Councils, road contractors and orchard owners must keep steep banks mown. A person behind a mower can fall there, and a ride-on can roll over. They need a remote-controlled tracked lawn mower that one operator steers from safe ground, with no one on the slope. It works in wet grass, dust and rain, at 0 to 35 °C, six hours a day with stops only for fuel. It travels in a small trailer and passes gates 1.1 m wide. A stop button on the machine must halt the tracks and shut off the engine.

Dealers already stock one 224 cc, 9 hp petrol engine, which must be used. It comes with tank and muffler, a vertical 25 mm shaft, a 203 mm bolt circle and a governor set to 3,000 rpm.

The maker is a medium-sized machinery builder with its own sheet-metal, machining, welding and paint shops. Foundries, forges, moulders, platers, heat treaters, electronics assemblers and catalogue suppliers are within reach.

| Target | Value |
|---|---|
| Yearly volume | 500 |
| Cutting width | 533 mm (21 in) |
| Cutting height, set by remote | from 30 mm or less to 130 mm or more |
| Slope, any heading | 45° |
| Travel speed | at least 3 km/h |
| Length, width, height | at most 1,150, 1,050, 650 mm |
| Mass | at most 200 kg |
| Mean ground pressure, level | at most 12 kPa |
| Blade tip speed (ISO 5395) | at most 96.5 m/s |
| Electrical system | 24 V |
| Radio reach | at least 100 m |
| Factory cost | at most €3,000 |

---

**What the bank asks for**

The 45° slope sets most of this machine. I budget 155 kg. Straight up the bank that pulls back with 155 × 9.81 × sin 45° = 1,075 N. The track has a 60 mm pitch and the sprocket 11 teeth, so one turn moves the machine 660 mm and the working radius is 105 mm. Each sprocket needs 1,075 × 0.105 / 2 = 56 N m, plus about 6 N m of rolling drag. At the 200 kg limit the slope alone would ask 73 N m.

The slope also wants the mass low and near the middle of the tracks. The end idlers stand 606 mm apart, and I want little weight behind them.

**Getting power to tracks that don't move with the engine**

The cutter has to travel at least 100 mm in height. If the engine stays on the chassis, a belt must follow the deck. At a centre distance of about 200 mm, a 100 mm drop tilts the belt by 27°, and no V-belt runs like that. So the engine stands on the deck, turns the cutter directly and rides up and down with it.

That rules out a mechanical track drive, or a belt to a hydrostatic pump on the chassis, since it would have the same 100 mm to follow. A cable needs only a loop, so the tracks are electric. Batteries alone lose: six hours at a mean 1 kW is 6 kWh, while two 12 V 20 Ah lead-acid blocks hold 0.48 kWh and weigh 11.8 kg. The full 6 kWh would weigh about 148 kg. The engine therefore drives a 2 kW generator by an A-section belt, at 3,000 × 112 / 75 = 4,480 rpm, and the two blocks only buffer it. Lead-acid serves the cost limit.

The batteries go in the nose. In the rear control box they would move the centre of mass back by 11.8 × 770 / 155 = 59 mm, which the climb can't spare.

**The track drives**

Each side has a bought 24 V, 800 W brushless motor giving 2.55 N m at 3,000 rpm. Two spur stages, 12:76 and 13:71, give 34.6:1. That makes 88 N m, or 79 N m after a tenth of losses, and 3.4 km/h. The motor's 4 N m spring brake holds 138 N m at the sprocket.

A coaxial reducer would be simpler, but the generator is in the way. Its top stands at 342 mm with the deck up. A 110 mm motor on the sprocket's axis, at 355 mm, would reach down to 300 mm, and its end would run into the generator's body. The offset box lifts the motor to 492 mm, clear of it.

At the 165 N m peak the track pulls 1,570 N. The sprocket overhangs the 6205 bearing by 42 mm, and the 6004 lies 110 mm further in, so that pull alone loads the 6205 with 2.2 kN. The dynamic rating of 14 kN leaves room for the track's tension and the tooth force. The gear wheels and layshaft are case-hardened 16MnCr5; the output shaft is 42CrMo4.

**Frame and running gear**

Half the weight, 760 N, acts 88 mm outside each side wall, a standing moment of 67 N m that bumps multiply. Wall, shelf and outer beam flange are one 4 mm S235 blank with four bends. An inner rail closes the beam, gussets stand on it, and tubes tie the walls together across the machine. The front gusset must be cut back to let the track pass, so a rib inside the wall carries that moment into the lift rail.

At 500 a year, press tools for walls and body don't pay within €3,000. Laser and press brake need no tooling, and they decide the look: flat facets, straight bends, 1.5 mm DC01 for the hood. Wheels, sprockets and gear cases are sand-cast, because patterns are cheap and 1,000 cases a year don't repay a die. The castings carry draft and are turned or milled only where something fits or runs. The endless rubber tracks are bought.

**Lifting and floating the deck**

Deck, engine and generator weigh about 370 N. Four actuators would have to be kept in step. I use two, pushing a pair of front cranks joined by a cross tube, with tie rods to the rear cranks. The arms are 150 mm long, so the deck asks at most 370 × 0.15 = 56 N m. The actuators push on a lever of 79 to 100 mm. Even at the short end that is about 710 N between two units of 1,500 N each, so one could lift the deck alone. Their screws lock themselves.

The deck must also ride over humps. The rear hangers have slots with 26 mm of travel, slanted at 70°, which place the deck fore and aft and let it rise 24 mm. The front hangers have windows that span the same travel, so either end can rise alone. Four slots would stop it pitching.

**Cutter and heat**

Two hardened blades swing on bushes. Each weighs about 0.2 kg and pulls about 4 kN at 3,000 rpm, so its M10 screw passes through a hardened bush into an 8 mm holder and is locked by a nut. Tip speed is 314 rad/s × 0.2665 m = 84 m/s. Steel reaches 10 mm below the blades all round; clippings leave by five ports above them, behind a rubber flap.

With the batteries in the nose, the muffler is their neighbour. A bright galvanised shield stands 16 mm off the battery tray, open at top and bottom for air. It stays unpainted, because paint would take up heat. The tailpipe ends under the deck, where the cutter's draught carries the gas aft.

**Wiring, assembly, service**

Battery leads run along the lift rails to the rear box. Deck cables hang in loops that open as the deck goes down. The antenna stands outside on the panel, since the box is steel. The stop button opens the contactor, brakes the tracks, earths the ignition and shuts the fuel valve.

The chassis is welded and coated first. Wheels, front cranks, gearboxes, motors and tracks follow, then the rest of the linkage, the heat shield and the complete deck from below. The box's electrical units, batteries and covers come last. A hatch on two hinges opens over engine and motors, and the hood comes off with seven M6 bolts and two lamp plugs.

**Check against the brief**

Two changes named below are not yet in the model: it still has the end idlers 606 mm apart on the shorter tracks, and no brake on the crankshaft.

- Cutting width: met, 533 mm. The tracks run outside it and press down grass that the next pass must cut.
- Cutting height: met, 20 to 150 mm. The actuators have no encoder, so the operator judges the height by eye.
- Slope: missed in one heading. I estimate static tipping at 52° sideways, 46° nose down, and nose up 46° with the deck down but only 42° with it raised. Steep climbs need a low cut, and 1° leaves nothing for bumps. Before release the end idlers must move outward, front and rear, on longer tracks, until there is a reserve for bumps even with the deck raised; that costs weight and drag in turns. Still to be worked out are how far, in whole 60 mm links, a track beam that carries the idlers beyond the shelf's ends, 321 mm from the middle, and the front gusset's neck, which the track will pass higher up. It needs a tilt test. Grip, which at 45° asks a friction coefficient of 1, and the engine's oil supply at that angle are also to be tested. Rubber on wet grass gives far less than 1, so the lugs must bite into the soil; if they slip, the track needs deeper ones. The engine's maker must state the tilt it allows; if that is under 45°, the oil system must change.
- Speed: met, 3.4 km/h at rated motor speed.
- Size: met, about 1,025 × 944 × 588 mm; a 1.1 m gate leaves 156 mm.
- Mass: met on the 155 kg budget. A fuller count may reach 176 kg, and each sprocket then needs 64 N m plus about 7 of drag on the slope. A first stage of 13:75 would give 72 N m, all of it used up before the longer tracks and the cutter brake are added. With 12:76 the drives are geared a tenth lower and give 79 N m, enough for 195 kg. The longer tracks and the cutter brake must fit in the 19 kg between; work out their weight, and weigh the first machine.
- Ground pressure: met, 1,520 N / (2 × 606 × 148 mm²) = 8.5 kPa, and 10.9 kPa at the 200 kg limit, against 12.
- Tip speed: met, 84 m/s.
- 24 V system: met, two 12 V blocks in series.
- Engine: met for the mounting; the deck takes its flange and the hub its shaft. I also count on a 24 V starter, an automatic choke, a fuel valve and a bottom-outlet muffler, which the brief doesn't name; the buyer must say whether the stocked engine has them.
- Stop button: met in the circuit for the tracks and the engine. A quick stop of the cutter is missed: with no clutch or blade brake it runs down freely, and its run-down time is to be tested. Before release the crankshaft must get a spring brake that the stop circuit applies; it adds weight to the deck. Its torque has to be worked out from the cutter's inertia and the time allowed, and so has its place, since belt guard and hub flange leave only 14 mm between them.
- Six-hour day: to be tested. Both motors at rated load draw 80 A and the charger gives 70 A. Full charging also takes about 8 of the engine's 14 N m from the cutter. The mean draw and the cutter's torque have to be worked out before release; if they pass 70 A or the 6 N m left, the tracks must run slower under heavy load, since a larger generator would take still more from the cutter.
- Weather: to be tested. I estimate the right battery at 45 °C on a 35 °C day, against its limit of 50 °C. The control box breathes through open-cell foam, and its regulator, contactor and control board have no IP rating; if rain or dust gets in, they must give way to sealed ones.
- Radio reach: to be tested.
- Cost: not costed. Untooled sheet metal, sand castings, lead-acid blocks and catalogue motors serve it; parts and shop hours are still to be priced, with the longer tracks and the cutter brake.

design.py (build123d, millimetres) builds the pieces and their assembly, and ends with product, the parts list, where each made piece names the folder of its shop programs. Its other words: bodies: what moves as one, the first standing still; joins: how the copies of a body hold; joints: a tree, each at 0 in the pose drawn; stops: copies that meet at the end of a range; loops: pins that close a linkage; couples: gears, screws, belts and cables; rolls: how it runs on the floor; cables: drawn only; order: each copy with the way it comes from, and how far; show: about six seconds of the product at work; along: threaded on before the wire is fixed; yearly: how many are made in a year; spec: the ratings, loads, sizes and flows of such a product; drives: what moves each axis. Part 1 of 4:

FILE: design.py
"""Remote-controlled tracked lawn mower, 224 cc, 21 inch cut. +x is the rear, -y the left side, z = 0 the ground."""
import math
from functools import cache

from build123d import *


SIDES = (-1, 1)  # left, right: the odd and the even copies of a pair

# ---- Tracks and wheels
TRACK_Y, TRACK_W, TRACK_LINKS = 398, 148, 34
BAND_T, BAND_EDGE, CORD, LUG_H = 17, (8, 15), 11, 11  # CORD: the pitch line, from the band's inside
LUG = [(-4, 16), (4, 17), (1, 31), (5, 45), (16, 48), (16, 56), (5, 57), (1, 66), (-8, 65), (-4, 52), (-7, 38), (-14, 33), (-12, 25), (-6, 26)]
LUG_FLARE, LUG_START = 6.5, 4
GUIDE_Y, GUIDE_H = 21, 21
POCKET_W, TOOTH_W = 14, 12  # narrower than the wheels, which roll on the band beside the pockets
IDLER_X, IDLER_D, ROLLER_D, WHEEL_W, WHEEL_RIM, WHEEL_WEB = 303, 160, 134, 22, 8, 5
RUN_Z = LUG_H + BAND_T  # what the wheels roll on
IDLER_Z, ROLLER_Z = RUN_Z + IDLER_D / 2, RUN_Z + ROLLER_D / 2
HUB_D, HUB_L, WHEEL_LIP, AXLE_D, SPACER_D, SPACER_L, COLLAR_D = 62, 52, 40, 19.96, 26, 12, 36
SPACER_BORE, SPACER_RIB, AXLE_LEAD, COLLAR_LEAD = 20.25, (44, 3), 2, 1.5  # the rib keeps the spacer where the axle finds it
WHEEL_PLAY = 0.6  # lets the wheel into its painted beam; the axle bolts take it up
CIRCLIP_GROOVE, CIRCLIP_SLOT, CIRCLIP_T = 49.5, 1.85, 1.75  # DIN 472 for a 47 bore
BEARINGS = {"6204": (20, 47, 14), "6205": (25, 52, 15), "6004": (20, 42, 12), "6002": (15, 32, 9)}
SEAT_FIT, PRESSED = 0.02, ("6204", "6205")  # these outer rings are pressed in, M7; the others slide, H7
SEATS = {name: d - SEAT_FIT if name in PRESSED else d + SEAT_FIT for name, (_, d, _) in BEARINGS.items()}
WHEEL_BORE = SEATS["6204"]
WHEEL_SEAT = SPACER_L / 2 + BEARINGS["6204"][2]  # half the length over both bearings
SPROCKET_X, SPROCKET_Z, SPROCKET_TEETH = 215, 355, 11
SPROCKET_ROOT, SPROCKET_TIP, SPROCKET_W, SPROCKET_RIM, SPROCKET_WEB = 94, 109, 20, 79, 8
SPROCKET_HUB_D, SPROCKET_HUB, SPROCKET_BORE, SPROCKET_NUT, SPROCKET_WINDOWS = 46, (-22.5, 11), 25, 14, 4

# ---- Chassis
WALL_Y, WALL_T, WALL_R = 310, 4, 4  # outer face, thickness, bend radius
INNER_Y = WALL_Y - WALL_T
TOP_Z, TOP_FLANGE_Y, WALL_REAR = 555, 274, 321
BEAM_Z, BEAM_Y, BEAM_END, BEAM_R = 148, 434, 335, 32
BEAM_GAP = 2 * (BEAM_Y - WALL_T - TRACK_Y)
AXLE_SLOT, AXLE_SLOT_W, WHEEL_SLOT_W, IDLER_SLOT_X, ROLLER_SLOT = (262, 332), 20.5, 26, 203, 142
WALL_FRONT, SILL_Z = -240, 278
EDGE_BREAK, EDGE_RUN, EDGE_HOLE = 0.3, 14, 12  # on the cut edges of sheet too large to tumble; the shortest edge and the smallest hole that show it
HOOD_REAR, HOOD_SLOPE = -54, 0.161


def hood_z(x):
    return TOP_Z + (x - HOOD_REAR) * HOOD_SLOPE


NOSE = [(-384, hood_z(-384)), (-464, 402), (-422, 331), (-422, 301)]  # inside of the nose at the walls
MESH_WINDOW = [(-355, 466), (-412, 401), (-382, 353), (-127, 351), (-84, 510)]
PIN_WINDOW = [(-76, 343, 3), (48, 343, 3), (-8, 384, 90), (-62, 403, 8), (-76, 399, 5)]
GUSSET_T, GUSSET_X, GUSSET_H, GUSSET_BASE, GUSSET_TIPS, POST_X, POST_W = 5, (9, 302), 180, 54, (10, 36), -230, 10
POST_NECK, NECK_Z, WALL_RIB = 5, (214, 264), (8, 168)  # the post is cut back behind the track, and a rib backs it inside the wall
LUG_X, LUG_T, LUG_SIZE, ROD_OUT = 217, 5, 30, 18  # tension lugs, and their bolts' distance from the beam
BRACKET_T, BRACKET_LEG = 3, 24
BRACE_X, BRACE_Z = (140, 192), 119
MEMBER_T, MEMBER_X, MEMBER_TAB, MEMBER_WEB = 3, -371, (-393, -377), 560  # front member
FRONT_TUBE, FRONT_TUBE_WALL, FRONT_TUBE_R, VENT_D = (30, 40), 2, 4, 6  # one under the nose, and one that ties the rear gussets together
FLAP_T, FLAP_W, FLAP_Z, FLAP_BOLT_Z, FLAP_TONGUES = 4, 606, (168, 278), 265, 8
STRIP_T, STRIP_H, FLAP_BOLTS = 3, 24, (-260, -130, 0, 130, 260)
SIDE_FLAP, SIDE_FLAP_AT, SIDE_STUDS = (128, 112), (-300, 290), 90

# ---- Hood and nose
SKIN_T, SKIN_R = 1.5, 1.5
SPINE_Y, WING_Y, CHEEK_Y, RIDGE = 80, 280, 98, (-58, 586)
PROW_X, PROW_TIP_X, EDGE_LAP, EDGE_Y = -435, -520, 10, 295.25
HOOD_BOLT_X, HOOD_BOLT_Y, NOSE_BOLT_Y, NOSE_BOLT_Z = (-362, -74), 292, 291, 314
INSET = [(-397, 101), (-378, 176), (-87, 180), (-87, 107)]
LAMP_Y, LAMP_DOWN, LAMP_OPENING, LAMP_STUDS = 180, 49, (102, 30), 128
LAMP_LENS, LAMP_SCREWS = (78, 22), (46, 25)
LAMP_CLIP_X, LAMP_CLIP_Y, LAMP_PLUG_L = (-300, -95), 260, 60  # the leads go with the hood, and are unplugged through the hatch
MESH_T, MESH_HOLE, MESH_PITCH = 1, 2.5, 6.5
MESH_BREAK = 0.2  # what punch and brush take off the holes' rims

# ---- Hatch
TAPE_W, TAPE_T, TAPE_GAP, BUFFER_L = 10, 2, 1.4, 200  # foam tape under the latch rail and the rear cover, squeezed by 30%
HATCH_Z = TOP_Z + TAPE_GAP
HATCH_T, HATCH_X, HATCH_Y, HATCH_RAIL_Y = 2, (-41, 313), 279, 216
ARCH = [(214, HATCH_Z), (155, 570), (0, 584)]
BOW_X, BOW_W, BOW_FOOT = (8, 202), 68, 232
RIB_T, RIB_X, RIB_EDGE = 3, 60, [(230, 551), (214, 549), (140, 561.5), (0, 568)]  # under each bow
HINGE_X, HINGE_L, HINGE_Y, HINGE_Z, HINGE_HOLES, HINGE_SCREW_Y = (10, 254), 52, 279.5, HATCH_Z + 8.5, 30, (264, 292)
HATCH_OPEN = 110
LATCH_X, LATCH_Y, LATCH_L, LATCH_W, LATCH_SCREWS, TONGUE_T = 115, 254, 86, 28, (26, 58), 3
TONGUE_Z = -HATCH_T - TAPE_GAP - WALL_T  # from the hatch's top: it bears under the wall's flange
TONGUE_W, TONGUE_FLAT, TONGUE_RAMP, TONGUE_ANGLE = 18, 26, 14, 15  # the ramp draws the hatch down

# ---- Batteries: they lie in the nose, which brings the centre of mass near the middle of the tracks
BATTERY, BATTERY_X, BATTERY_Y, TERMINAL = (77, 181, 167), -364, 94, (26, 72)
TRAY_T, TRAY_LIP, SHIELD_X, SHIELD_H, TRAY_FRONT = 2, 25, -248, 65, [(-448, 182), (-472, 110), (-478, 80)]
TRAY_RELIEF = (-260, 72, 350)  # x, y, z: the engine's shroud rises into it when the deck floats at the lowest cut
STRAP_T, STRAP_W, STRAP_BOLTS, PAD_T, PAD_L, PAD_GAP = 3, 25, 202, 10, 70, 7  # pads above, behind and between the batteries, squeezed by 30%
TRAY_Y, BATTERY_Z, STRAP_X = BATTERY_Y + BATTERY[1] / 2, NOSE[2][1] + TRAY_T, BATTERY_X + PAD_GAP / 2
MAIN_FUSE, MAIN_FUSE_X, MAIN_FUSE_HOLES = (24, 26), -464, 94

# ---- Heat shield: a second wall behind and under the battery tray, on the muffler's side
HEAT_T, HEAT_R, HEAT_STANDOFF, HEAT_SLOT = 1.5, 6, (5, 7.1, 18), (5.8, 2)  # corner radius; thread, barrel and length; width and travel
HEAT_X, HEAT_Z = SHIELD_X + HEAT_STANDOFF[2], BATTERY_Z - HEAT_STANDOFF[2]  # its faces toward the tray
HEAT_FLOOR_Y, HEAT_BACK_Y, HEAT_RIGHT = -110, 0, 190  # where its floor and its back end
HEAT_APRON = (-352, 245)  # x, z: it hangs behind the front member, which carries the tray
HEAT_KNEE, HEAT_LEAN, HEAT_TOP = 388, 30, BATTERY_Z + BATTERY[0] + 20  # the top leans aft, behind the cross tube's swing
HEAT_NOTCH = (-264, 82, 362)  # x, y, z: the engine's shroud swings into it as the deck goes down or floats
HEAT_FLOOR_BOLTS, HEAT_BACK_BOLTS = [(-315, -70), (-315, 140)], [(y, 373) for y in (24, 166)]  # x, y and y, z

# ---- Control box
BOX_T, BOX_Z, BOX_REAR, BOX_EAVE, BOX_RIDGE_X = 2, 319, 494, 466, 392
FAN_X, FAN_Z, FAN_S, FAN_T, FAN_HOLES, FAN_BORE = 393, 395, 92, 25, 82.5, 88
OUTLET, VENT_BORE = (440, 385), 86  # the air leaves on the right, behind the regulator
SOCKET_X, SOCKET_Z, SOCKET_HOLES = 396, 484, 40
COVER_BOLTS, COVER_BOLT_Z, BOX_LIP, LIP_BOLTS, LIP_BOLT_Z = (-280, 0, 280), 336, 30, (-240, 240), 538
PANEL_DOWN, PANEL_HOLE = 104, 22.3  # switches on the slope
PANEL_Y, ANTENNA_STUD = {"meter": -200, "key": -110, "antenna": -36, "lamp": 38, "stop": 110}, 12
CONTROLLER, CONTROLLER_X, CONTROLLER_Z, CONTROLLER_HOLES = (110, 68, 44), 20, 478, 126  # on the walls
BOARD, BOARD_T, BOARD_X, BOARD_HOLES, STANDOFF_H = (190, 76), 1.6, 447, (180, 66), 6
FLOOR_UNITS = {"breaker": (370, -182, 62, 48, 40), "contactor": (370, -104, 60, 42, 62), "fuses": (370, 0, 114, 60, 36), "earth": (370, 182, 82, 28, 22),
               "regulator": (450, 200, 184, 60, 100), "receiver": (447, -200, 58, 28, 14)}  # x, y, hole spacing, width, height
RESISTOR, RESISTOR_Z, RESISTOR_HOLES, RESISTOR_FEET = (190, 60, 30), 404, 204, 6  # outside the box, off its bulkhead
POWER_GLAND, SIGNAL_GLAND, DECK_GLAND, BATTERY_GLAND = (212, 410), (212, 374), (18, 520), (172, 410)  # y, z
GLANDS = [(s * y, z) for y, z in (POWER_GLAND, SIGNAL_GLAND, DECK_GLAND, BATTERY_GLAND) for s in SIDES]
GENERATOR_GLAND, GENERATOR_LEAD = (122, 356), 16  # M25, for 3 x 10 mm2
CLIP_D, CLIP_WALL, CLIP_TAB, CLIP_LEG = 13, 2.3, 1.8, 8.5  # P-clips
CLIP_HOLE = CLIP_D / 2 + CLIP_LEG
RAIL_CLIP_X, RAIL_CLIP_Y, ENGINE_CLIP, GENERATOR_CLIP = (-290, -140, 60), 295, (108, -125), (160, 115)
PLUG_ROWS = {28: {"left lamp": -74, "left lift": -56, "left drive": -38, "receiver": -16, "right drive": 38, "right lift": 56, "right lamp": 74},
             -28: {"supply": -78, "key": -66.5, "contactor": -54, "fan": -38, "meter": -16, "fault lamp": 38, "engine": 56, "stop": 74}}
PLUGS = {name: (x, y) for y, row in PLUG_ROWS.items() for name, x in row.items()}

# ---- Track gearboxes, about the output axis: y up the case, z outward from the wall's inside
CASE_TILT = 10
FIRST, SECOND = (1.25, 12, 76), (2, 13, 71)  # module, pinion, wheel
SHIFT, BACKLASH = 0.4, 0.12
LAY_Y = SECOND[0] * (SECOND[1] + SECOND[2]) / 2
MOTOR_Y = LAY_Y + FIRST[0] * (FIRST[1] + FIRST[2]) / 2
CASE = [(0, 0, 83), (44, 150, 22), (-44, 150, 22)]
CASE_DEEP, CASE_WALL, CASE_FLOOR, GASKET_T, GASKET_GAP, COVER_T = 54, 6, 7, 0.5, 0.4, 15
COVER_Z = -CASE_DEEP - GASKET_GAP
MOTOR_Z = COVER_Z - COVER_T - GASKET_GAP
CASE_EARS, EAR_T = [(0, -107), (-93, 6), (93, 6)], 10
COVER_SCREWS = [(-79, 27), (79, 27), (-45, -69), (45, -69)]
MOTOR_SCREWS = [(-62, 115), (62, 115), (-62, 163), (62, 163)]
CASE_DOWELS = [(-72, 72), (72, 72)]
SNOUT_D, SNOUT_L, SNOUT_SEAT, SEAL, SEAL_RING = 66, 67, 57, (30, 40, 7), (25, 30, 12.5)
SNOUT_RELIEF, SNOUT_WEB, OUTPUT_CLIP = (52.8, 36), 35, (55, 2.15, 2)  # the 6205 slides down the relief; DIN 472 for a 52 bore holds it in its seat
SEAT_LEAD, SEAL_LEAD, DOWEL_LEAD = 0.8, (0.7, 1.2), 0.4
BEARING_FLOAT, RING_RELIEF = 0.8, (26, 0.8)  # room behind the cover's bearings, in which the layshaft floats; behind a 6002, clear of its inner ring
LAY_SEAT, SECOND_Z, FIRST_Z, LAY_PINION_Z = -14, (-38, -18), (-53, -40), (-40, -16)
SECOND_BORE, FIRST_BORE = 28, 20
MOTOR_D, MOTOR_L, MOTOR_PILOT, MOTOR_FLANGE = 110, 196, 40, 10
KEYS = {"sprocket": (8, 7, 28, 4, 3.3), "second": (8, 7, 18, 4, 3.3), "first": (6, 6, 12, 3.5, 2.8),
        "cutter": (8, 7, 40, 4, 3.3), "generator": (5, 5, 16, 3, 2.3)}  # DIN 6885: width, height, length, depth in shaft and hub
KEY_PLAY = 0.04  # in the hubs, D10

# ---- Deck lift
PIVOT_X, PIVOT_Z, PIVOT_D = (-328, 92), 316, 16
RAIL_T, RAIL_X, RAIL_Y, RAIL_Z = 3, (MEMBER_X + MEMBER_T, 114), 236, (288, 341)
CRANK_T, CRANK_Y, CRANK_BORE, CRANK_BUSH_L, SLEEVE_D = 10, 224, 18, 11, 28
ARM_L, ARM_ANGLE, LEVER_ANGLE, TIE_R, PUSH_R, TUBE_R, TUBE_D = 150, 3, 104, 62, 100, 135, 25
TUBE_LEAD = 3  # the cross tube stands so many degrees ahead of the lever, so that the forks clear the shut actuators
LIFT = 130  # cutting height 20 to 150
ACTUATOR_PIN, ACTUATOR_Y, ACTUATOR_SHUT, FORK_T, FORK_GAP = (-42, 368), 263, 216, 5, 22
TIE_Y, ROD_END_L, ROD_END_W = 210, 43, 14
HANGER_T, BUSH_D, BUSH_EYE, BUSH_L, END_PLAY = 5, 16, 16.4, 10, 1
DECK_FLOAT, FLOAT_ANGLE = 26, 70  # the deck hangs in slanted slots behind, and rides up and back over what it meets
PITCH_PLAY = 2  # in front it hangs in windows, which reach so far behind the bushes: either end rises alone

# ---- Deck and cutter, about the crankshaft, z = 0 on the deck plate
DECK_X, DECK_Z, DECK_T, SKIRT_R, SKIRT_H, DECK_REAR = 10, 230, 3, 275, 87, 300
CUT_D, BLADE_Z, BLADE_T, BLADE_W, BLADE_PIVOT, HOLDER_T = 533, -80, 5, 50, 170, 8
BLADE_BUSH_L, BLADE_BUSH_D, BLADE_EYE, BLADE_CAP, BLADE_SINK = BLADE_T + 0.6, 22, 22.4, (38, 4), 0.2
HOLDER_Z = BLADE_Z + (BLADE_T + BLADE_BUSH_L) / 2
CRANKSHAFT_D, ENGINE_CIRCLE, ENGINE_BOLTS, HUB_BOLTS = 25, 203, (60, 180, 300), 54  # 25 mm mower shaft, 8 inch bolt circle
GENERATOR_X, GENERATOR_EARS, GENERATOR_SHAFT, GENERATOR_SLIDE = 197, 164, 17, (-16, 22)
PULLEYS, PULLEY_Z, BELT_Z, VEE = (112, 75), (-30, -8), -20, 34  # pitch diameters, ISO 4183 groove for an A belt
GUARD_T, GUARD_Z, GUARD_X, GUARD_Y, GUARD_BOLT_X, GUARD_BOLT_Y, GUARD_TAB = 2, -43, (-70, 268), 72, (-50, 248), 115, 24
REAR_FLAP, REAR_FLAP_BOLTS, REAR_FLAP_Z = (540, 76), (-240, -80, 80, 240), -24
PORTS, PORT_PITCH, PORT_W, PORT_Z = 5, 106, 90, (-62, -40)  # clippings leave above the blades, against the flap; the steel below guards the feet
PIPE_D, PIPE_WALL, PIPE_L, PIPE_IN, PIPE_AIR = 25, 1.5, 70, 10, 3  # PIPE_AIR: round the pipe, where it passes the deck plate
MUFFLER_X, MUFFLER_PORT, PIPE_BOLTS, PIPE_FLANGE_T = -208, (-132, 134, 40), 48, 4


def polar(r, angle):
    return r * math.cos(math.radians(angle)), r * math.sin(math.radians(angle))


ARM, TIE_PIN, PUSH_PIN, TUBE_AT = polar(ARM_L, ARM_ANGLE), polar(TIE_R, LEVER_ANGLE), polar(PUSH_R, LEVER_ANGLE), polar(TUBE_R, LEVER_ANGLE + TUBE_LEAD)
SWING = ARM_ANGLE + math.degrees(math.asin((LIFT - ARM[1]) / ARM_L))
PUSH = Vector(PIVOT_X[0] + PUSH_PIN[0] - ACTUATOR_PIN[0], 0, PIVOT_Z + PUSH_PIN[1] - ACTUATOR_PIN[1])
STROKE = PUSH.length - math.dist(polar(PUSH_R, LEVER_ANGLE - SWING), (ACTUATOR_PIN[0] - PIVOT_X[0], ACTUATOR_PIN[1] - PIVOT_Z))
HANGER_Y = CRANK_Y - CRANK_T / 2 - BUSH_L / 2
ENGINE_HOLES = [polar(ENGINE_CIRCLE / 2, a) for a in ENGINE_BOLTS]
TRACK_WHEELS = [(-IDLER_X, IDLER_Z, IDLER_D / 2), (IDLER_X, IDLER_Z, IDLER_D / 2), (SPROCKET_X, SPROCKET_Z, SPROCKET_ROOT)]
FLOOR_Z, BULKHEAD_X = BOX_Z + BOX_T, WALL_REAR - BOX_T
UP, DOWN = (Align.CENTER, Align.CENTER, Align.MIN), (Align.CENTER, Align.CENTER, Align.MAX)
CUT = Mode.SUBTRACT


# ---------------------------------------------------------------- Sketch helpers

def left_of(way):
    return Vector(-way.Y, way.X)


def outline(points):
    """A face through corners (x, y) or (x, y, radius)."""
    corners = [Vector(*p[:2]) for p in points]
    turns = []
    for k, (p, at) in enumerate(zip(points, corners)):
        u, v = (at - corners[k - 1]).normalized(), (corners[(k + 1) % len(corners)] - at).normalized()
        back = p[2] * math.tan(math.radians(u.get_angle(v)) / 2) if len(p) > 2 else 0
        turns.append((at - u * back, u, at + v * back))
    edges = []
    for (a, u, b), (following, _, _) in zip(turns, turns[1:] + turns[:1]):
        if (b - a).length > 1e-6:
            edges.append(Edge.make_tangent_arc(a, u, b))
        if (following - b).length > 1e-6:
            edges.append(Edge.make_line(b, following))
    face = Face(Wire(edges))
    return face if face.normal_at().Z > 0 else -face


def moved_out(points, by):
    """The corners of a polygon whose sides have each moved to their right."""
    corners = [Vector(*p[:2]) for p in points]
    normals = [-left_of((b - a).normalized()) for a, b in zip(corners, corners[1:] + corners[:1])]
    return [tuple(p + (normals[k - 1] + normals[k]) * by / (1 + normals[k - 1].dot(normals[k])))[:2] for k, p in enumerate(corners)]


def strip(points, t, r):
    """Section of bent sheet: points are the sharp corners of one face, and the metal lies to their left."""
    corners = [Vector(*p) for p in points]
    ways = [(b - a).normalized() for a, b in zip(corners, corners[1:])]
    near, far = [points[0]], [tuple(corners[0] + left_of(ways[0]) * t)[:2]]
    for p, u, v in zip(corners[1:], ways, ways[1:]):
        outside = u.cross(v).Z > 0
        near.append((p.X, p.Y, r + t * outside))
        far.append((*tuple(p + (left_of(u) + left_of(v)) * t / (1 + u.dot(v)))[:2], r + t * (not outside)))
    return outline([*near, points[-1], tuple(corners[-1] + left_of(ways[-1]) * t)[:2], *far[::-1]])


def tangents(circles):
    """For each taut run from one circle (x, y, r) to the next, anticlockwise: its outward direction in degrees."""
    return [math.degrees(math.atan2(b[1] - a[1], b[0] - a[0]) - math.acos((a[2] - b[2]) / math.dist(a[:2], b[:2])))
            for a, b in zip(circles, circles[1:] + circles[:1])]


def wrapped(circles, grow=0):
    """The face inside a string drawn taut round circles, listed anticlockwise."""
    angles, edges = tangents(circles), []
    for k, (a, b) in enumerate(zip(circles, circles[1:] + circles[:1])):
        start, end, following = (Vector(*c[:2]) + Vector(*polar(c[2] + grow, angle)) for c, angle in ((a, angles[k - 1]), (a, angles[k]), (b, angles[k])))
        edges += [Edge.make_tangent_arc(start, Vector(*polar(1, angles[k - 1] + 90)), end), Edge.make_line(end, following)]
    return Face(Wire(edges))


def disc(d, at=(0, 0)):
    return Pos(*at) * Face(Wire.make_circle(d / 2))


def discs(d, places):
    return [disc(d, p) for p in places]


def slot(a, b, w):
    return wrapped([(*a, w / 2), (*b, w / 2)])


def oblong(x0, x1, y0, y1, r=0):
    return outline([(x0, y0, r), (x1, y0, r), (x1, y1, r), (x0, y1, r)])


def grid(w, h, at=(0, 0)):
    return [(at[0] + i * w / 2, at[1] + j * h / 2) for i in SIDES for j in SIDES]


def either(spacing):
    return [(s * spacing / 2, 0) for s in SIDES]


def hexagon(flats):
    return outline([polar(flats / math.sqrt(3), 60 * k) for k in range(6)])


def side_view(y):
    """Sketch plane with x and z of the product; it extrudes toward -y."""
    return Plane.XZ.offset(-y)


def end_view(x):
    """Sketch plane with y and z of the product; it extrudes toward +x."""
    return Plane.YZ.offset(x)


def level(z):
    return Plane.XY.offset(z)


def section(points):
    """Half section (radius, z) of a round piece."""
    return Plane.XZ * outline(points)


def drafted(*levels):
    """A solid through faces at several heights."""
    return Solid.make_loft([(level(z) * face).outer_wire() for z, face in levels], ruled=True)


def gear(module, teeth, shift):
    """Involute spur gear, 20 degrees, with a tooth on +x."""
    pitch, pressure = module * teeth / 2, math.radians(20)
    base, tip, root = pitch * math.cos(pressure), pitch + module * (1 + shift), pitch - module * (1.25 - shift)
    involute = lambda a: math.tan(a) - a
    thick = (math.pi / 2 + 2 * shift * math.tan(pressure) - BACKLASH / 2 / module) / teeth + involute(pressure)
    half = lambda r: math.degrees(thick - involute(math.acos(min(base / r, 1))))
    low = max(root, base)
    radii = [root] * (root < base - 0.1) + [low + (tip - low) * k / 4 for k in range(5)]
    radii[0], edges = root, []
    for k in range(teeth):
        at = 360 * k / teeth
        up, down = ([Vector(*polar(r, at + way * half(r))) for r in radii] for way in SIDES)
        edges += [Edge.make_spline(up), Edge.make_line(up[-1], down[-1]), Edge.make_spline(down[::-1]),
                  Edge.make_line(down[0], polar(root, at + 360 / teeth - half(root)))]
    return Face(Wire(edges))


def keyway(bore, key):
    """In a hub, toward +x."""
    half = (KEYS[key][0] + KEY_PLAY) / 2
    return oblong(0, bore / 2 + KEYS[key][4], -half, half)


def keyseat(d, z, key):
    """Floor of the seat in a shaft, on its +x side."""
    w, _, length, depth, _ = KEYS[key]
    return end_view(d / 2 - depth) * slot((0, z - (length - w) / 2), (0, z + (length - w) / 2), w)


def folded(flats, t, r):
    """Flats and bends of a sheet whose bends aren't parallel. Each flat is its inner face, anticlockwise from outside;
    its first side is the next one's third."""
    flats = [[Vector(*p) for p in flat] for flat in flats]
    normals = [(f[1] - f[0]).cross(f[2] - f[1]).normalized() for f in flats]
    trimmed, solids = [list(f) for f in flats], []
    for k, (one, two, n, m) in enumerate(zip(flats, flats[1:], normals, normals[1:])):
        along, angle = (one[1] - one[0]).normalized(), math.radians(n.get_angle(m))
        out = along.cross(n)
        convex = out.dot(m) > 0
        back = (r if convex else r + t) * math.tan(angle / 2)
        ends = [(k, 0, -1, out), (k, 1, 2, out), (k + 1, 3, 0, m.cross(along)), (k + 1, 2, 1, m.cross(along))]
        for flat, corner, neighbour, across in ends:
            edge = (flats[flat][neighbour] - flats[flat][corner]).normalized()
            trimmed[flat][corner] = flats[flat][corner] + edge * min(back / abs(edge.dot(across)), 3 * back)
            trimmed[flat][corner] -= across * (across.dot(trimmed[flat][corner] - flats[flat][corner]) + back)
        span = [(trimmed[flat][corner] - one[0]).dot(along) for flat, corner, _, _ in ends]
        start, end = max(span[0], span[2]), min(span[1], span[3])
        foot = one[0] - out * back + along * start
        axis = Axis(foot - n * r, along * -1) if convex else Axis(foot + n * (r + t), along)
        edge_face = Face(Wire.make_polygon([foot, foot + along * (end - start), foot + along * (end - start) + n * t, foot + n * t]))
        solids.append(Solid.revolve(edge_face, math.degrees(angle), Axis(axis.position, -axis.direction)))
    return solids + [Solid.extrude(Face(Wire.make_polygon(flat)), n * t) for flat, n in zip(trimmed, normals)]


def cut_edges(sheet):
    """The long, square outside edges of a sheet piece, each with a face's normal; holes for screws and clinch nuts are left out."""
    beside = {}
    for face in sheet.faces():
        for line in face.edges().filter_by(lambda line: line.length > (math.pi * EDGE_HOLE if line.is_closed else EDGE_RUN)):
            beside.setdefault(line, []).append(face.normal_at(line @ 0.5))
    return {line: n for line, (n, m) in beside.items() if abs(n.dot(m)) < 0.1 and not sheet.is_inside(line @ 0.5 + (n - m) * EDGE_BREAK)}


def deburred(sheet, edge, stopped=lambda line: False):
    """As it leaves the brush; with no edge, as it leaves the brake. On a stopped edge the break runs out short of the bends."""
    with BuildPart() as part:
        add(sheet)
        if edge:
            chamfer([line for line in cut_edges(part.part) if not stopped(line)], edge)
            corner = outline([polar(edge, 90 * k) for k in range(4)])
            for line, normal in cut_edges(part.part).items():
                if stopped(line):
                    extrude(Plane(line @ 0.01, normal, line % 0) * corner, 0.98 * line.length, dir=line % 0, mode=CUT)
    return part.part


# ---------------------------------------------------------------- Places

def facing(at, z_dir, x_dir=None):
    return Location(Plane(origin=at, x_dir=x_dir, z_dir=z_dir))


def outward(side, x, y, z):
    """On one side of the machine, with the piece's z pointing out and its y up."""
    return facing((x, side * y, z), (0, side, 0), (-side, 0, 0))


def inward(side, x, y, z):
    return facing((x, side * y, z), (0, -side, 0), (side, 0, 0))


def upright(x, y, z):
    """For a plate drawn as seen from the left."""
    return facing((x, y, z), (0, -1, 0), (1, 0, 0))


def crosswise(x, y, z, way=1):
    """The piece's z along x, its y up."""
    return facing((x, y, z), (way, 0, 0), (0, way, 0))


FLIP = Rot(180, 0, 0)
DECK = Pos(DECK_X, 0, DECK_Z)
HOOD = Plane(origin=(HOOD_REAR, 0, TOP_Z), x_dir=(1, 0, HOOD_SLOPE), z_dir=(-HOOD_SLOPE, 0, 1))  # the hood's underside
SLOPE = Vector(BOX_REAR - BOX_RIDGE_X, 0, BOX_EAVE - TOP_Z).normalized()
PANEL = Plane(origin=Vector(BOX_RIDGE_X, 0, TOP_Z) + SLOPE * PANEL_DOWN, x_dir=(0, 1, 0), z_dir=(-SLOPE.Z, 0, SLOPE.X))  # its inside


def on_hood(x, y):
    return (x - HOOD_REAR) * math.hypot(1, HOOD_SLOPE), y


def prow():
    """The inside of the nose at its middle: each facet is parallel to its neighbour at the wall."""
    top = (PROW_X, hood_z(PROW_X))
    tip = (PROW_TIP_X, top[1] + (PROW_TIP_X - PROW_X) * (NOSE[1][1] - NOSE[0][1]) / (NOSE[1][0] - NOSE[0][0]))
    chin = PROW_TIP_X + (NOSE[2][1] - tip[1]) * (NOSE[2][0] - NOSE[1][0]) / (NOSE[2][1] - NOSE[1][1])
    return [top, tip, (chin, NOSE[2][1]), (chin, NOSE[3][1])]


PROW = prow()


def lamp_plane(side):
    """On the inside of the nose, z outward, x along the facet's top edge."""
    a, b, c = Vector(PROW[0][0], side * SPINE_Y, PROW[0][1]), Vector(NOSE[0][0], side * WING_Y, NOSE[0][1]), Vector(PROW[1][0], side * SPINE_Y, PROW[1][1])
    along = (b - a).normalized()
    normal = along.cross(c - a).normalized() * side
    down = normal.cross(along) * side
    middle = a + down * LAMP_DOWN
    return Plane(origin=middle + along * ((side * LAMP_Y - middle.Y) / along.Y), x_dir=along, z_dir=normal)


def case_place(side):
    return outward(side, SPROCKET_X, INNER_Y, SPROCKET_Z) * Rot(0, 0, side * CASE_TILT)


def gearbox_places(side):
    """Output shaft, layshaft and rotor, each turned so that its teeth mesh with the track and with each other."""
    links, first_run = track_links(), tangents(TRACK_WHEELS)[2]
    pocket = min((p for p, _ in links), key=lambda p: abs(math.degrees(math.atan2(p.Y - SPROCKET_Z, p.X - SPROCKET_X)) - first_run % 360 + 60))
    tooth = math.degrees(math.atan2(pocket.Y - SPROCKET_Z, pocket.X - SPROCKET_X)) + 8 * 360 / SPROCKET_TEETH
    output = (tooth if side < 0 else 180 - tooth) - side * CASE_TILT
    lay = 270 + (90 - output) * SECOND[2] / SECOND[1] + 180 / SECOND[1]
    rotor = 270 + (90 - lay) * FIRST[2] / FIRST[1] + 180 / FIRST[1]
    case = case_place(side)
    return case * Rot(0, 0, output), case * Pos(0, LAY_Y) * Rot(0, 0, lay), case * Pos(0, MOTOR_Y, MOTOR_Z) * Rot(0, 0, rotor)


def key_place(d, z, key):
    return facing((d / 2 - KEYS[key][3], 0, z), (1, 0, 0), (0, 0, 1))


@cache
def track_links():
    """For each link of the track: its pocket's and its lugs' point on the inside of the band, the outward direction as z."""
    cord = wrapped(TRACK_WHEELS, CORD).outer_wire()
    start = cord.param_at_point(Vector(*TRACK_WHEELS[0][:2]) + Vector(*polar(IDLER_D / 2 + CORD, tangents(TRACK_WHEELS)[2])))
    links = []
    for k in range(TRACK_LINKS):
        pair = []
        for step in (k + 0.5, k):
            u = (start - LUG_START / cord.length - step / TRACK_LINKS) % 1
            out = -left_of(cord.tangent_at(u))
            at = cord.position_at(u) - out * CORD
            pair.append(Vector(at.X, at.Y, math.degrees(math.atan2(out.Y, out.X))))
        links.append(pair)
    return links


# ---------------------------------------------------------------- Chassis weldment

BEND = WALL_T + WALL_R  # what a bend takes of the wall


def beam_cheek(top, ends):
    """The beam's flange, or the rail that faces it, with the axle slots."""
    tip, low, high = BEAM_END + BEAM_R, IDLER_Z - BEAM_R, IDLER_Z + BEAM_R
    raised = [(ends, high), (ends, top), (-ends, top), (-ends, high)] if top > high else []
    face = outline([(-tip, low, BEAM_R), (tip, low, BEAM_R), (tip, high, BEAM_R), *raised, (-tip, high, BEAM_R)])
    face = face.cut(*[slot((s * AXLE_SLOT[0], IDLER_Z), (s * AXLE_SLOT[1], IDLER_Z), AXLE_SLOT_W) for s in SIDES], disc(AXLE_SLOT_W, (0, ROLLER_Z)))
    return face


def case_holes():
    return [((case_place(1) * Pos(*p)).position.X, (case_place(1) * Pos(*p)).position.Z) for p in CASE_EARS]


@cache
def make_right_wall(edge=EDGE_BREAK):
    """Side wall, shelf and outer flange of the track beam: one blank with four bends."""
    hood_flange = (NOSE[0][0] + 8, HOOD_REAR - 4)
    under = lambda x, drop: tuple(HOOD.from_local_coords((*on_hood(x, 0), -drop)))[::2]
    with BuildPart() as wall:
        face = outline([(WALL_REAR, BEAM_Z + WALL_R), (WALL_REAR, TOP_Z), (WALL_REAR - 2, TOP_Z), (WALL_REAR - 2, TOP_Z - BEND - 2), (WALL_REAR - 6, TOP_Z - BEND - 2),
                        (WALL_REAR - 6, TOP_Z - BEND), (HOOD_REAR + 1, TOP_Z - BEND), under(hood_flange[1], BEND), under(hood_flange[0], BEND), under(hood_flange[0], BEND + 2),
                        under(hood_flange[0] - 4, BEND + 2), under(hood_flange[0] - 4, 0), *NOSE[:3], (NOSE[3][0], SILL_Z, 20), (WALL_FRONT, SILL_Z, 36), (WALL_FRONT, BEAM_Z + WALL_R)])
        extrude(side_view(WALL_Y) * face, WALL_T)
        extrude(end_view(HOOD_REAR + 1) * strip([(WALL_Y, TOP_Z - BEND - 1), (WALL_Y, TOP_Z), (TOP_FLANGE_Y, TOP_Z)], WALL_T, WALL_R), WALL_REAR - 7 - HOOD_REAR)
        along = Plane(origin=HOOD.from_local_coords(on_hood(hood_flange[0], 0)), x_dir=(0, 1, 0), z_dir=HOOD.x_dir)
        extrude(along * strip([(WALL_Y, -BEND - 1), (WALL_Y, 0), (TOP_FLANGE_Y + 2, 0)], WALL_T, WALL_R), on_hood(hood_flange[1], 0)[0] - on_hood(hood_flange[0], 0)[0])
        extrude(end_view(WALL_FRONT) * strip([(WALL_Y + BEND, BEAM_Z), (WALL_Y, BEAM_Z), (WALL_Y, BEAM_Z + BEND)], WALL_T, WALL_R), WALL_REAR - WALL_FRONT)
        shelf = outline([(WALL_FRONT, WALL_Y + WALL_R), (WALL_REAR, WALL_Y + WALL_R), (WALL_REAR, BEAM_Y - BEND), (-WALL_REAR, BEAM_Y - BEND),
                         (-WALL_REAR, TRACK_Y - 44, 6), (WALL_FRONT, WALL_Y + 18, 6)])
        extrude(level(BEAM_Z) * shelf, -WALL_T)
        extrude(end_view(-WALL_REAR) * strip([(BEAM_Y, BEAM_Z - BEND - 1), (BEAM_Y, BEAM_Z), (BEAM_Y - BEND - 1, BEAM_Z)], WALL_T, WALL_R), 2 * WALL_REAR)
        extrude(side_view(BEAM_Y) * beam_cheek(0, 0), WALL_T)
        ends = (WHEEL_SLOT_W - ROLLER_SLOT) / 2
        wheel_slots = [slot((ends, TRACK_Y), (-ends, TRACK_Y), WHEEL_SLOT_W)] + [slot((s * IDLER_SLOT_X, TRACK_Y), (s * 2 * IDLER_X, TRACK_Y), WHEEL_SLOT_W) for s in SIDES]
        extrude([level(BEAM_Z) * s for s in wheel_slots], -WALL_T, mode=CUT)
        extrude(side_view(BEAM_Y) * oblong(BRACE_X[0] + 5.8, BRACE_X[1] - 5.8, BRACE_Z - 2.1, BRACE_Z + 2.1), WALL_T, mode=CUT)
        openings = [outline([(*p, 8) for p in MESH_WINDOW]), outline(PIN_WINDOW), disc(SNOUT_D + 0.4, (SPROCKET_X, SPROCKET_Z)), *discs(9, case_holes()),
                    *discs(PIVOT_D + 0.5, [(x, PIVOT_Z) for x in PIVOT_X]), oblong(MEMBER_TAB[0] - 0.2, MEMBER_TAB[1] + 0.2, NOSE[2][1] - 3.5, NOSE[2][1] + 0.5)]
        extrude([side_view(WALL_Y) * f for f in openings], WALL_T, mode=CUT)
        extrude([HOOD * disc(8.7, on_hood(x, HOOD_BOLT_Y)) for x in HOOD_BOLT_X], -WALL_T, mode=CUT)  # for self-clinching nuts
    flange_end = lambda line: line.geom_type == GeomType.LINE and abs((line % 0).Y) > 0.99 and line.length < 2 * EDGE_RUN
    return deburred(wall.part, edge, stopped=flange_end)


def make_left_wall(edge=EDGE_BREAK):
    with BuildPart() as wall:
        add(mirror(make_right_wall(edge), Plane.XZ, mode=Mode.PRIVATE))
        extrude([level(TOP_Z) * f for f in discs(5.5, hinge_holes(1))], -WALL_T, mode=CUT)
    return wall.part


def hinge_holes(leaf):
    return [(x + s * HINGE_HOLES / 2, -HINGE_SCREW_Y[leaf]) for x in HINGE_X for s in SIDES]


def plate(face, t):
    """A flat piece, centred on z = 0."""
    with BuildPart() as part:
        extrude(face, t / 2, both=True)
    return part.part


def make_inner_rail():
    return plate(beam_cheek(BEAM_Z - WALL_T, WALL_REAR), WALL_T)


def make_beam_brace():
    """Ties the flange to the inner rail; its tab shows in the flange."""
    half, gap = (BRACE_X[1] - BRACE_X[0]) / 2, BEAM_GAP / 2
    return plate(outline([(-half, -gap), (half, -gap), (half, gap), (half - 6, gap), (half - 6, gap + WALL_T), (6 - half, gap + WALL_T), (6 - half, gap), (-half, gap)]), WALL_T)


def gusset(base, tip):
    return plate(outline([(6, 0), (base, 0), (base, 8), (tip, GUSSET_H, 4), (0, GUSSET_H), (0, 6)]), GUSSET_T)


def make_gusset():
    return gusset(GUSSET_BASE, GUSSET_TIPS[0])


def make_rear_gusset():
    return gusset(GUSSET_BASE + 4, GUSSET_TIPS[1])


def make_front_gusset():
    """The track passes its neck with 9 of room."""
    low, high = [z - BEAM_Z for z in NECK_Z]
    return plate(outline([(6, 0), (GUSSET_BASE - 6, 0), (GUSSET_BASE - 6, 8), (POST_NECK, low, 20), (POST_NECK, high, 6), (POST_W, high + 10, 6), (POST_W, GUSSET_H, 3),
                          (0, GUSSET_H), (0, 6)]), GUSSET_T)


def make_wall_rib():
    """Behind the front gusset. Its head fills the lift rail, and is welded to the wall and to the rail's flange and web"""
    foot, long = WALL_RIB
    wide, high, corner = INNER_Y - RAIL_Y - RAIL_T, RAIL_Z[1] - RAIL_T - RAIL_Z[0], 2 * RAIL_T
    return plate(outline([(0, -long), (foot, -long), (wide, -high), (wide, -corner), (wide - corner, 0), (0, 0)]), GUSSET_T)


def make_tension_lug():
    half = LUG_SIZE / 2
    return plate(outline([(0, -half), (LUG_SIZE, -half, 3), (LUG_SIZE, half, 3), (0, half)]).cut(disc(11, (ROD_OUT, 0))), LUG_T)


def lift_rail(side):
    """Runs from the front member to the gearbox; carries both pivots and the actuator."""
    angle = [(side * y, z) for y, z in ((INNER_Y, RAIL_Z[1]), (RAIL_Y, RAIL_Z[1]), (RAIL_Y, RAIL_Z[0]))]
    with BuildPart() as rail:
        extrude(end_view(RAIL_X[0]) * strip(angle[::side], RAIL_T, RAIL_T), RAIL_X[1] - RAIL_X[0])
        extrude([side_view(side * RAIL_Y) * disc(SLEEVE_D + 0.4, (x, PIVOT_Z)) for x in PIVOT_X], -side * RAIL_T, mode=CUT)
        extrude([level(RAIL_Z[1]) * disc(5.5, (x, side * (RAIL_CLIP_Y - CLIP_HOLE))) for x in RAIL_CLIP_X], -RAIL_T, mode=CUT)
    return rail.part


def make_left_lift_rail():
    return lift_rail(-1)


def make_right_lift_rail():
    return lift_rail(1)


SLEEVE = (PIVOT_D + 0.25, SLEEVE_D, INNER_Y - CRANK_Y - CRANK_T / 2 - 1 - END_PLAY, 0.5)  # bore, diameter, length, chamfer
HANGER_BUSH = (10.3, BUSH_D, BUSH_L, 0.3)


def ring(bore, d, length, edge):
    with BuildPart() as part:
        revolve(section(ring_profile(bore, d, length, edge)), Axis.Z)
    return part.part


def ring_profile(bore, d, length, edge):
    a, b = bore / 2, d / 2
    return [(a, 0), (b - edge, 0), (b, edge), (b, length - edge), (b - edge, length), (a, length)] if edge else [(a, 0), (b, 0), (b, length), (a, length)]


SET_SCREW_Z = 37


def make_pivot_sleeve():
    """A set screw from below holds its pin."""
    with BuildPart() as sleeve:
        add(ring(*SLEEVE))
        extrude(Plane.XZ * disc(6, (0, SET_SCREW_Z)), SLEEVE_D, mode=CUT)  # M6
    return sleeve.part


def make_actuator_lug():
    high = ACTUATOR_PIN[1] - RAIL_Z[1]
    return plate(outline([(-15, -high), (30, -high), (30, 6 - high), (10, 14, 12), (-15, 14, 14)]).cut(disc(10.3)), FORK_T)


def make_front_member(edge=EDGE_BREAK):
    """Ties the walls together, carries the flap and reaches forward to the nose's three lower bolts."""
    top, t, bend = NOSE[2][1], MEMBER_T, 2 * MEMBER_T
    rear, side_leg, middle_leg = MEMBER_X + t, NOSE[2][0], PROW[2][0]
    with BuildPart() as member:
        extrude(side_view(MEMBER_WEB / 2) * strip([(rear, FLAP_BOLT_Z - 14), (rear, top), (side_leg + 14, top)], t, t), MEMBER_WEB)
        extrude(level(top) * oblong(side_leg + 14, rear - bend - 1, -INNER_Y, INNER_Y), -t)
        extrude(level(top) * oblong(*MEMBER_TAB, -WALL_Y, WALL_Y), -t)
        for y, w, x in ((-NOSE_BOLT_Y, 26, side_leg), (0, 50, middle_leg), (NOSE_BOLT_Y, 26, side_leg)):
            extrude(side_view(y + w / 2) * strip([(side_leg + 15, top), (x, top), (x, NOSE[3][1] + 1)], t, t), w)
            extrude(end_view(x) * disc(8.7, (y, NOSE_BOLT_Z)), t, mode=CUT)  # for a self-clinching nut
        extrude([end_view(MEMBER_X) * disc(7, (y, FLAP_BOLT_Z)) for y in FLAP_BOLTS], t, mode=CUT)
    return deburred(member.part, edge)


def make_front_tube():
    """A hole in its underside vents it for welding and drains it."""
    x, z = FRONT_TUBE[0] / 2, FRONT_TUBE[1] / 2
    with BuildPart() as tube:
        with BuildSketch():
            add(oblong(-x, x, -z, z, FRONT_TUBE_R))
            offset(amount=-FRONT_TUBE_WALL, mode=CUT)
        extrude(amount=INNER_Y, both=True)
        extrude(Plane.XZ * disc(VENT_D), z, mode=CUT)
    return tube.part


def strap_feet():
    return grid(STRAP_BOLTS, 2 * BATTERY_Y, (STRAP_X, 0))

def main_fuse_holes():
    return [(MAIN_FUSE_X, s * MAIN_FUSE_HOLES / 2) for s in SIDES]


def make_battery_tray():
    """Open to the front, where the batteries slide in; its back and floor carry the heat shield"""
    t, z, (front, edge), (relief_x, relief_y, relief_z) = TRAY_T, NOSE[2][1], TRAY_FRONT[0], TRAY_RELIEF
    with BuildPart() as tray:
        extrude(level(z) * outline([(SHIELD_X - 5, -edge), (SHIELD_X - 5, edge), *TRAY_FRONT, *[(x, -y) for x, y in TRAY_FRONT[::-1]]]), t)
        extrude(end_view(front + 4) * strip([(-TRAY_Y - t, z + TRAY_LIP), (-TRAY_Y - t, z), (TRAY_Y + t, z), (TRAY_Y + t, z + TRAY_LIP)], t, t), SHIELD_X - front - 20)
        extrude(side_view(edge) * strip([(SHIELD_X - 6, z), (SHIELD_X + t, z), (SHIELD_X + t, z + SHIELD_H)], t, t), 2 * edge)
        extrude(end_view(relief_x) * oblong(-relief_y, relief_y, z, relief_z), SHIELD_X + t - relief_x, mode=CUT)
        extrude([level(z) * f for f in discs(8.7, strap_feet()) + discs(5.4, main_fuse_holes()) + discs(HEAT_STANDOFF[1], HEAT_FLOOR_BOLTS)], t, mode=CUT)
        extrude([end_view(SHIELD_X) * f for f in discs(HEAT_STANDOFF[1], HEAT_BACK_BOLTS)], t, mode=CUT)
    return tray.part


def make_heat_shield():
    """Left bright, to reflect the muffler's heat. Air enters the gap from below and at the sides, and leaves at the top"""
    t, (notch_x, notch_y, notch_z), (width, travel) = HEAT_T, HEAT_NOTCH, HEAT_SLOT
    tip = HEAT_X + (HEAT_TOP - HEAT_KNEE) * math.tan(math.radians(HEAT_LEAN))
    with BuildPart() as shield:
        extrude(side_view(HEAT_RIGHT) * strip([(tip, HEAT_TOP), (HEAT_X, HEAT_KNEE), (HEAT_X, HEAT_Z), (HEAT_APRON[0], HEAT_Z), HEAT_APRON], t, t), HEAT_RIGHT - HEAT_FLOOR_Y)
        beside = [(HEAT_FLOOR_Y, HEAT_Z - t), (notch_y, HEAT_Z - t), (notch_y, notch_z), (HEAT_BACK_Y, notch_z), (HEAT_BACK_Y, HEAT_TOP), (HEAT_FLOOR_Y, HEAT_TOP)]
        extrude(end_view(notch_x) * outline(beside), tip + t - notch_x, mode=CUT)
        fillet(shield.edges().filter_by(lambda line: math.isclose(line.length, t, abs_tol=0.001)), HEAT_R)
        extrude([level(HEAT_Z) * Pos(*p) * slot(*either(travel), width) for p in HEAT_FLOOR_BOLTS], -t, mode=CUT)
        extrude([end_view(HEAT_X) * Pos(*p) * Rot(0, 0, 90) * slot(*either(travel), width) for p in HEAT_BACK_BOLTS], t, mode=CUT)
    return shield.part


def floor_holes():
    """Self-clinching nuts for the units on the box's floor."""
    return [(x, y + s * pitch / 2) for x, y, pitch, _, _ in FLOOR_UNITS.values() for s in SIDES]


def bulkhead_holes():
    return [(s * RESISTOR_HOLES / 2, RESISTOR_Z) for s in SIDES]


def board_holes():
    return [(BOARD_X + y, x) for x, y in board_screws()]


def make_box_tray():
    """Bulkhead, floor and rear lip of the control box."""
    t, top = BOX_T, TOP_Z - TAPE_GAP
    with BuildPart() as tray:
        extrude(side_view(INNER_Y) * strip([(BULKHEAD_X + 24, top), (BULKHEAD_X, top), (BULKHEAD_X, BOX_Z), (BOX_REAR, BOX_Z), (BOX_REAR, BOX_Z + BOX_LIP)], t, t), 2 * INNER_Y)
        holes = [*discs(20.4, GLANDS), disc(25.4, GENERATOR_GLAND), *discs(5.4, bulkhead_holes()), *discs(8.7, [(y, LIP_BOLT_Z) for y in LIP_BOLTS])]
        extrude([end_view(BULKHEAD_X) * f for f in holes], t, mode=CUT)
        extrude([end_view(BOX_REAR) * disc(8.7, (y, COVER_BOLT_Z)) for y in COVER_BOLTS], -t, mode=CUT)
        holes = discs(5.4, floor_holes()) + discs(4.2, board_holes())
        drains = discs(6, [(BOX_REAR - 20, s * (INNER_Y - 16)) for s in SIDES])
        extrude([level(BOX_Z) * f for f in holes + drains], t, mode=CUT)
    return tray.part


def cover_line(start, end):
    """The inside of the rear cover, from x on its top to z on its back."""
    return [(start, TOP_Z), (BOX_RIDGE_X, TOP_Z), (BOX_REAR, BOX_EAVE), (BOX_REAR, end)]


def box_side():
    """Its edge stands back for the cover's seal."""
    blank = outline([(WALL_REAR, BOX_Z - 50), (WALL_REAR + 6, BOX_Z - 50), (WALL_REAR + 44, BOX_Z, 20), (BOX_REAR, BOX_Z, 8), *cover_line(WALL_REAR, BOX_Z)[2::-1]])
    line = cover_line(WALL_REAR - 1, BOX_Z + BOX_LIP)
    return blank.cut(outline([*moved_out(line, TAPE_GAP)[1:3], (BOX_REAR - TAPE_GAP, line[3][1]), (BOX_REAR + 1, line[3][1]), (BOX_REAR + 1, TOP_Z + 1),
                              (line[0][0], TOP_Z + 1), (line[0][0], TOP_Z - TAPE_GAP)]))


def vent(at):
    return [disc(VENT_BORE, at), *discs(4.5, grid(FAN_HOLES, FAN_HOLES, at))]


def make_left_box_side():
    holes = [*vent((FAN_X, FAN_Z)), disc(23, (SOCKET_X, SOCKET_Z)), *discs(4.5, [(SOCKET_X + s * SOCKET_HOLES / 2, SOCKET_Z) for s in SIDES])]
    return plate(box_side().cut(*holes), WALL_T)


def make_right_box_side():
    return plate(box_side().cut(*vent(OUTLET)), WALL_T)


def mesh_holes():
    """Staggered holes that lie inside the window."""
    corners = [Vector(*p) for p in MESH_WINDOW]
    inside = lambda p: all((b - a).normalized().cross(p - a).Z > MESH_HOLE for a, b in zip(corners, corners[1:] + corners[:1]))
    places = [(corners[1].X + MESH_PITCH * (i + j % 2 / 2), corners[3].Y + MESH_PITCH * math.sqrt(3) / 2 * j) for j in range(30) for i in range(52)]
    return [p for p in places if inside(Vector(*p))]


def mesh_blank():
    """It laps the window all round, above the lift rail."""
    return moved_out(MESH_WINDOW, 8)


def make_side_mesh():
    """One hole with broken rims, patterned through both skins of the blank."""
    half, top = MESH_HOLE / 2, MESH_T / 2
    wall = [(half + MESH_BREAK, -top), (half, MESH_BREAK - top), (half, top - MESH_BREAK), (half + MESH_BREAK, top)]
    waist = outline(wall + [(-x, -z) for x, z in wall])
    with BuildPart() as hole:
        extrude(side_view(0) * waist, MESH_HOLE, both=True)
        extrude(end_view(0) * waist, MESH_HOLE, both=True, mode=Mode.INTERSECT)
    blank, bore = deburred(plate(outline(mesh_blank()), MESH_T), MESH_BREAK).faces().sort_by(Axis.Z), hole.faces().sort_by(Axis.Z)
    places = [Pos(*p) for p in mesh_holes()]
    skins = [Face(blank[k].outer_wire(), [place * bore[k].outer_wire() for place in places]) for k in (0, -1)]
    with BuildPart() as mesh:
        add(Solid(Shell([*skins, *blank[1:-1], *[place * face for place in places for face in bore[1:-1]]])), clean=False)
    return mesh.part


# ---------------------------------------------------------------- Hood weldment, hatch and covers

def make_hood_spine(edge=EDGE_BREAK):
    with BuildPart() as spine:
        extrude(side_view(SPINE_Y) * strip([*PROW[::-1], RIDGE], SKIN_T, SKIN_R), 2 * SPINE_Y)
        extrude(end_view(PROW[3][0]) * slot((0, NOSE_BOLT_Z - 1), (0, NOSE_BOLT_Z + 1), 7), -SKIN_T, mode=CUT)
    return deburred(spine.part, edge)


@cache
def make_right_hood(edge=EDGE_BREAK):
    """The flat of the hood and the three facets of the nose that run back from the spine."""
    inner, outer = [(x, SPINE_Y, z) for x, z in PROW], [(x, WING_Y, z) for x, z in NOSE]
    top = [outer[0], inner[0], (HOOD_REAR, SPINE_Y, TOP_Z), (HOOD_REAR, WING_Y, TOP_Z)]
    facets = [[outer[k + 1], inner[k + 1], inner[k], outer[k]] for k in range(3)]
    lap = [(HOOD_REAR, WING_Y), (HOOD_REAR, WALL_Y), (NOSE[0][0] + EDGE_LAP, WALL_Y), (NOSE[0][0] + EDGE_LAP, WING_Y)]
    with BuildPart() as hood:
        add(folded([top, *facets], SKIN_T, SKIN_R))
        extrude(HOOD * outline([on_hood(*p) for p in lap]), SKIN_T)
        slots = [slot(on_hood(x - 2, HOOD_BOLT_Y), on_hood(x + 2, HOOD_BOLT_Y), 7) for x in HOOD_BOLT_X]
        extrude([HOOD * f for f in [outline([(*on_hood(*p), 1.5) for p in INSET]), *slots]], SKIN_T, mode=CUT)
        w, h = LAMP_OPENING
        extrude(lamp_plane(1) * oblong(-w / 2, w / 2, -h / 2, h / 2, 5), SKIN_T, mode=CUT)
    return deburred(hood.part, edge, stopped=lambda line: any(abs(line.center().Y - y) < SKIN_T for y in (SPINE_Y, WING_Y)))


def make_left_hood(edge=EDGE_BREAK):
    with BuildPart() as hood:
        add(mirror(make_right_hood(edge), Plane.XZ, mode=Mode.PRIVATE))
    return hood.part


def make_nose_edge(edge=EDGE_BREAK):
    """Drawn about the middle of its width."""
    half, lap = WALL_Y - EDGE_Y, NOSE[0][0] + EDGE_LAP
    with BuildPart() as band:
        extrude(side_view(half) * strip([*NOSE[::-1], (lap, hood_z(lap))], SKIN_T, SKIN_R), 2 * half)
        extrude(end_view(NOSE[3][0]) * slot((EDGE_Y - NOSE_BOLT_Y, NOSE_BOLT_Z), (NOSE_BOLT_Y - EDGE_Y, NOSE_BOLT_Z), 7), -SKIN_T, mode=CUT)
    return deburred(band.part, edge)


def cheek_corners(side):
    """Tip, ridge and foot of the triangle between spine and hood."""
    lift = SKIN_T * math.hypot(1, HOOD_SLOPE)
    rise = (RIDGE[1] - PROW[0][1]) / (RIDGE[0] - PROW_X) - HOOD_SLOPE
    tip = PROW_X + lift / rise
    return Vector(tip, side * SPINE_Y, hood_z(tip) + lift), Vector(RIDGE[0], side * SPINE_Y, RIDGE[1]), Vector(RIDGE[0], side * CHEEK_Y, hood_z(RIDGE[0]) + lift)


def cheek_plane(side):
    """Through the middle of the cheek's thickness."""
    tip, ridge, foot = cheek_corners(side)
    normal = (ridge - tip).cross(foot - tip).normalized()
    return Plane(origin=ridge + normal * side * SKIN_T / 2, x_dir=ridge - tip, z_dir=normal)


def make_hood_cheek(edge=EDGE_BREAK):
    tip, ridge, foot = (tuple(cheek_plane(1).to_local_coords(p))[:2] for p in cheek_corners(1))
    blunt = lambda p: (tip[0] + 0.05 * (p[0] - tip[0]), tip[1] + 0.05 * (p[1] - tip[1]))
    return deburred(plate(outline([blunt(ridge), ridge, foot, blunt(foot)]), SKIN_T), edge)


def make_hood_inset():
    return plate(outline([(*p, 4) for p in moved_out([on_hood(*p) for p in INSET], -10)]), SKIN_T)


def latch_holes():
    return [(LATCH_X + d, LATCH_Y) for d in LATCH_SCREWS]


def hatch_rail(side, holes):
    """Notched for the bows' feet, which are welded in and ground flush."""
    with BuildPart() as rail:
        with BuildSketch(level(HATCH_Z)):
            add(oblong(*HATCH_X, side * HATCH_RAIL_Y, side * HATCH_Y, 2))
            add([oblong(x, x + BOW_W, 0, side * BOW_FOOT) for x in BOW_X] + holes, mode=CUT)
        extrude(amount=HATCH_T)
    return rail.part


def make_hinge_rail(edge=EDGE_BREAK):
    return deburred(hatch_rail(-1, discs(5.5, hinge_holes(0))), edge)


def make_latch_rail(edge=EDGE_BREAK):
    return deburred(hatch_rail(1, [disc(13, (LATCH_X, LATCH_Y)), *discs(4.5, latch_holes())]), edge)


def make_hatch_bow(edge=EDGE_BREAK):
    arch = [(-BOW_FOOT, HATCH_Z), *[(-y, z) for y, z in ARCH], *ARCH[-2::-1], (BOW_FOOT, HATCH_Z)]
    with BuildPart() as bow:
        extrude(end_view(0) * strip(arch, HATCH_T, HATCH_T), BOW_W)
    return deburred(bow.part, edge)


def make_hatch_rib():
    """Stitch welded under its bow."""
    half = [*RIB_EDGE[::-1], (RIB_EDGE[0][0], HATCH_Z), *ARCH]
    return plate(outline([*half, *[(-y, z) for y, z in half[-2:0:-1]]]), RIB_T)


def make_latch_tongue():
    """Its top is z = 0"""
    half, (reach, drop) = TONGUE_W / 2, polar(TONGUE_RAMP, TONGUE_ANGLE)
    with BuildPart() as tongue:
        extrude(end_view(-half) * strip([(TONGUE_FLAT + reach, -drop), (TONGUE_FLAT, 0), (-10, 0)], TONGUE_T, TONGUE_T), TONGUE_W)
        ends = tongue.edges().filter_by(lambda edge: abs(edge.length - TONGUE_T) < 0.01)
        fillet(ends, 4)
        extrude(oblong(-4.1, 4.1, -4.1, 4.1), -TONGUE_T, mode=CUT)
    return tongue.part


def make_hatch_buffer():
    return plate(oblong(-BUFFER_L / 2, BUFFER_L / 2, -TAPE_W / 2, TAPE_W / 2), TAPE_T)


METER_CUTOUT, METER_HOLES = (46, 26), 60
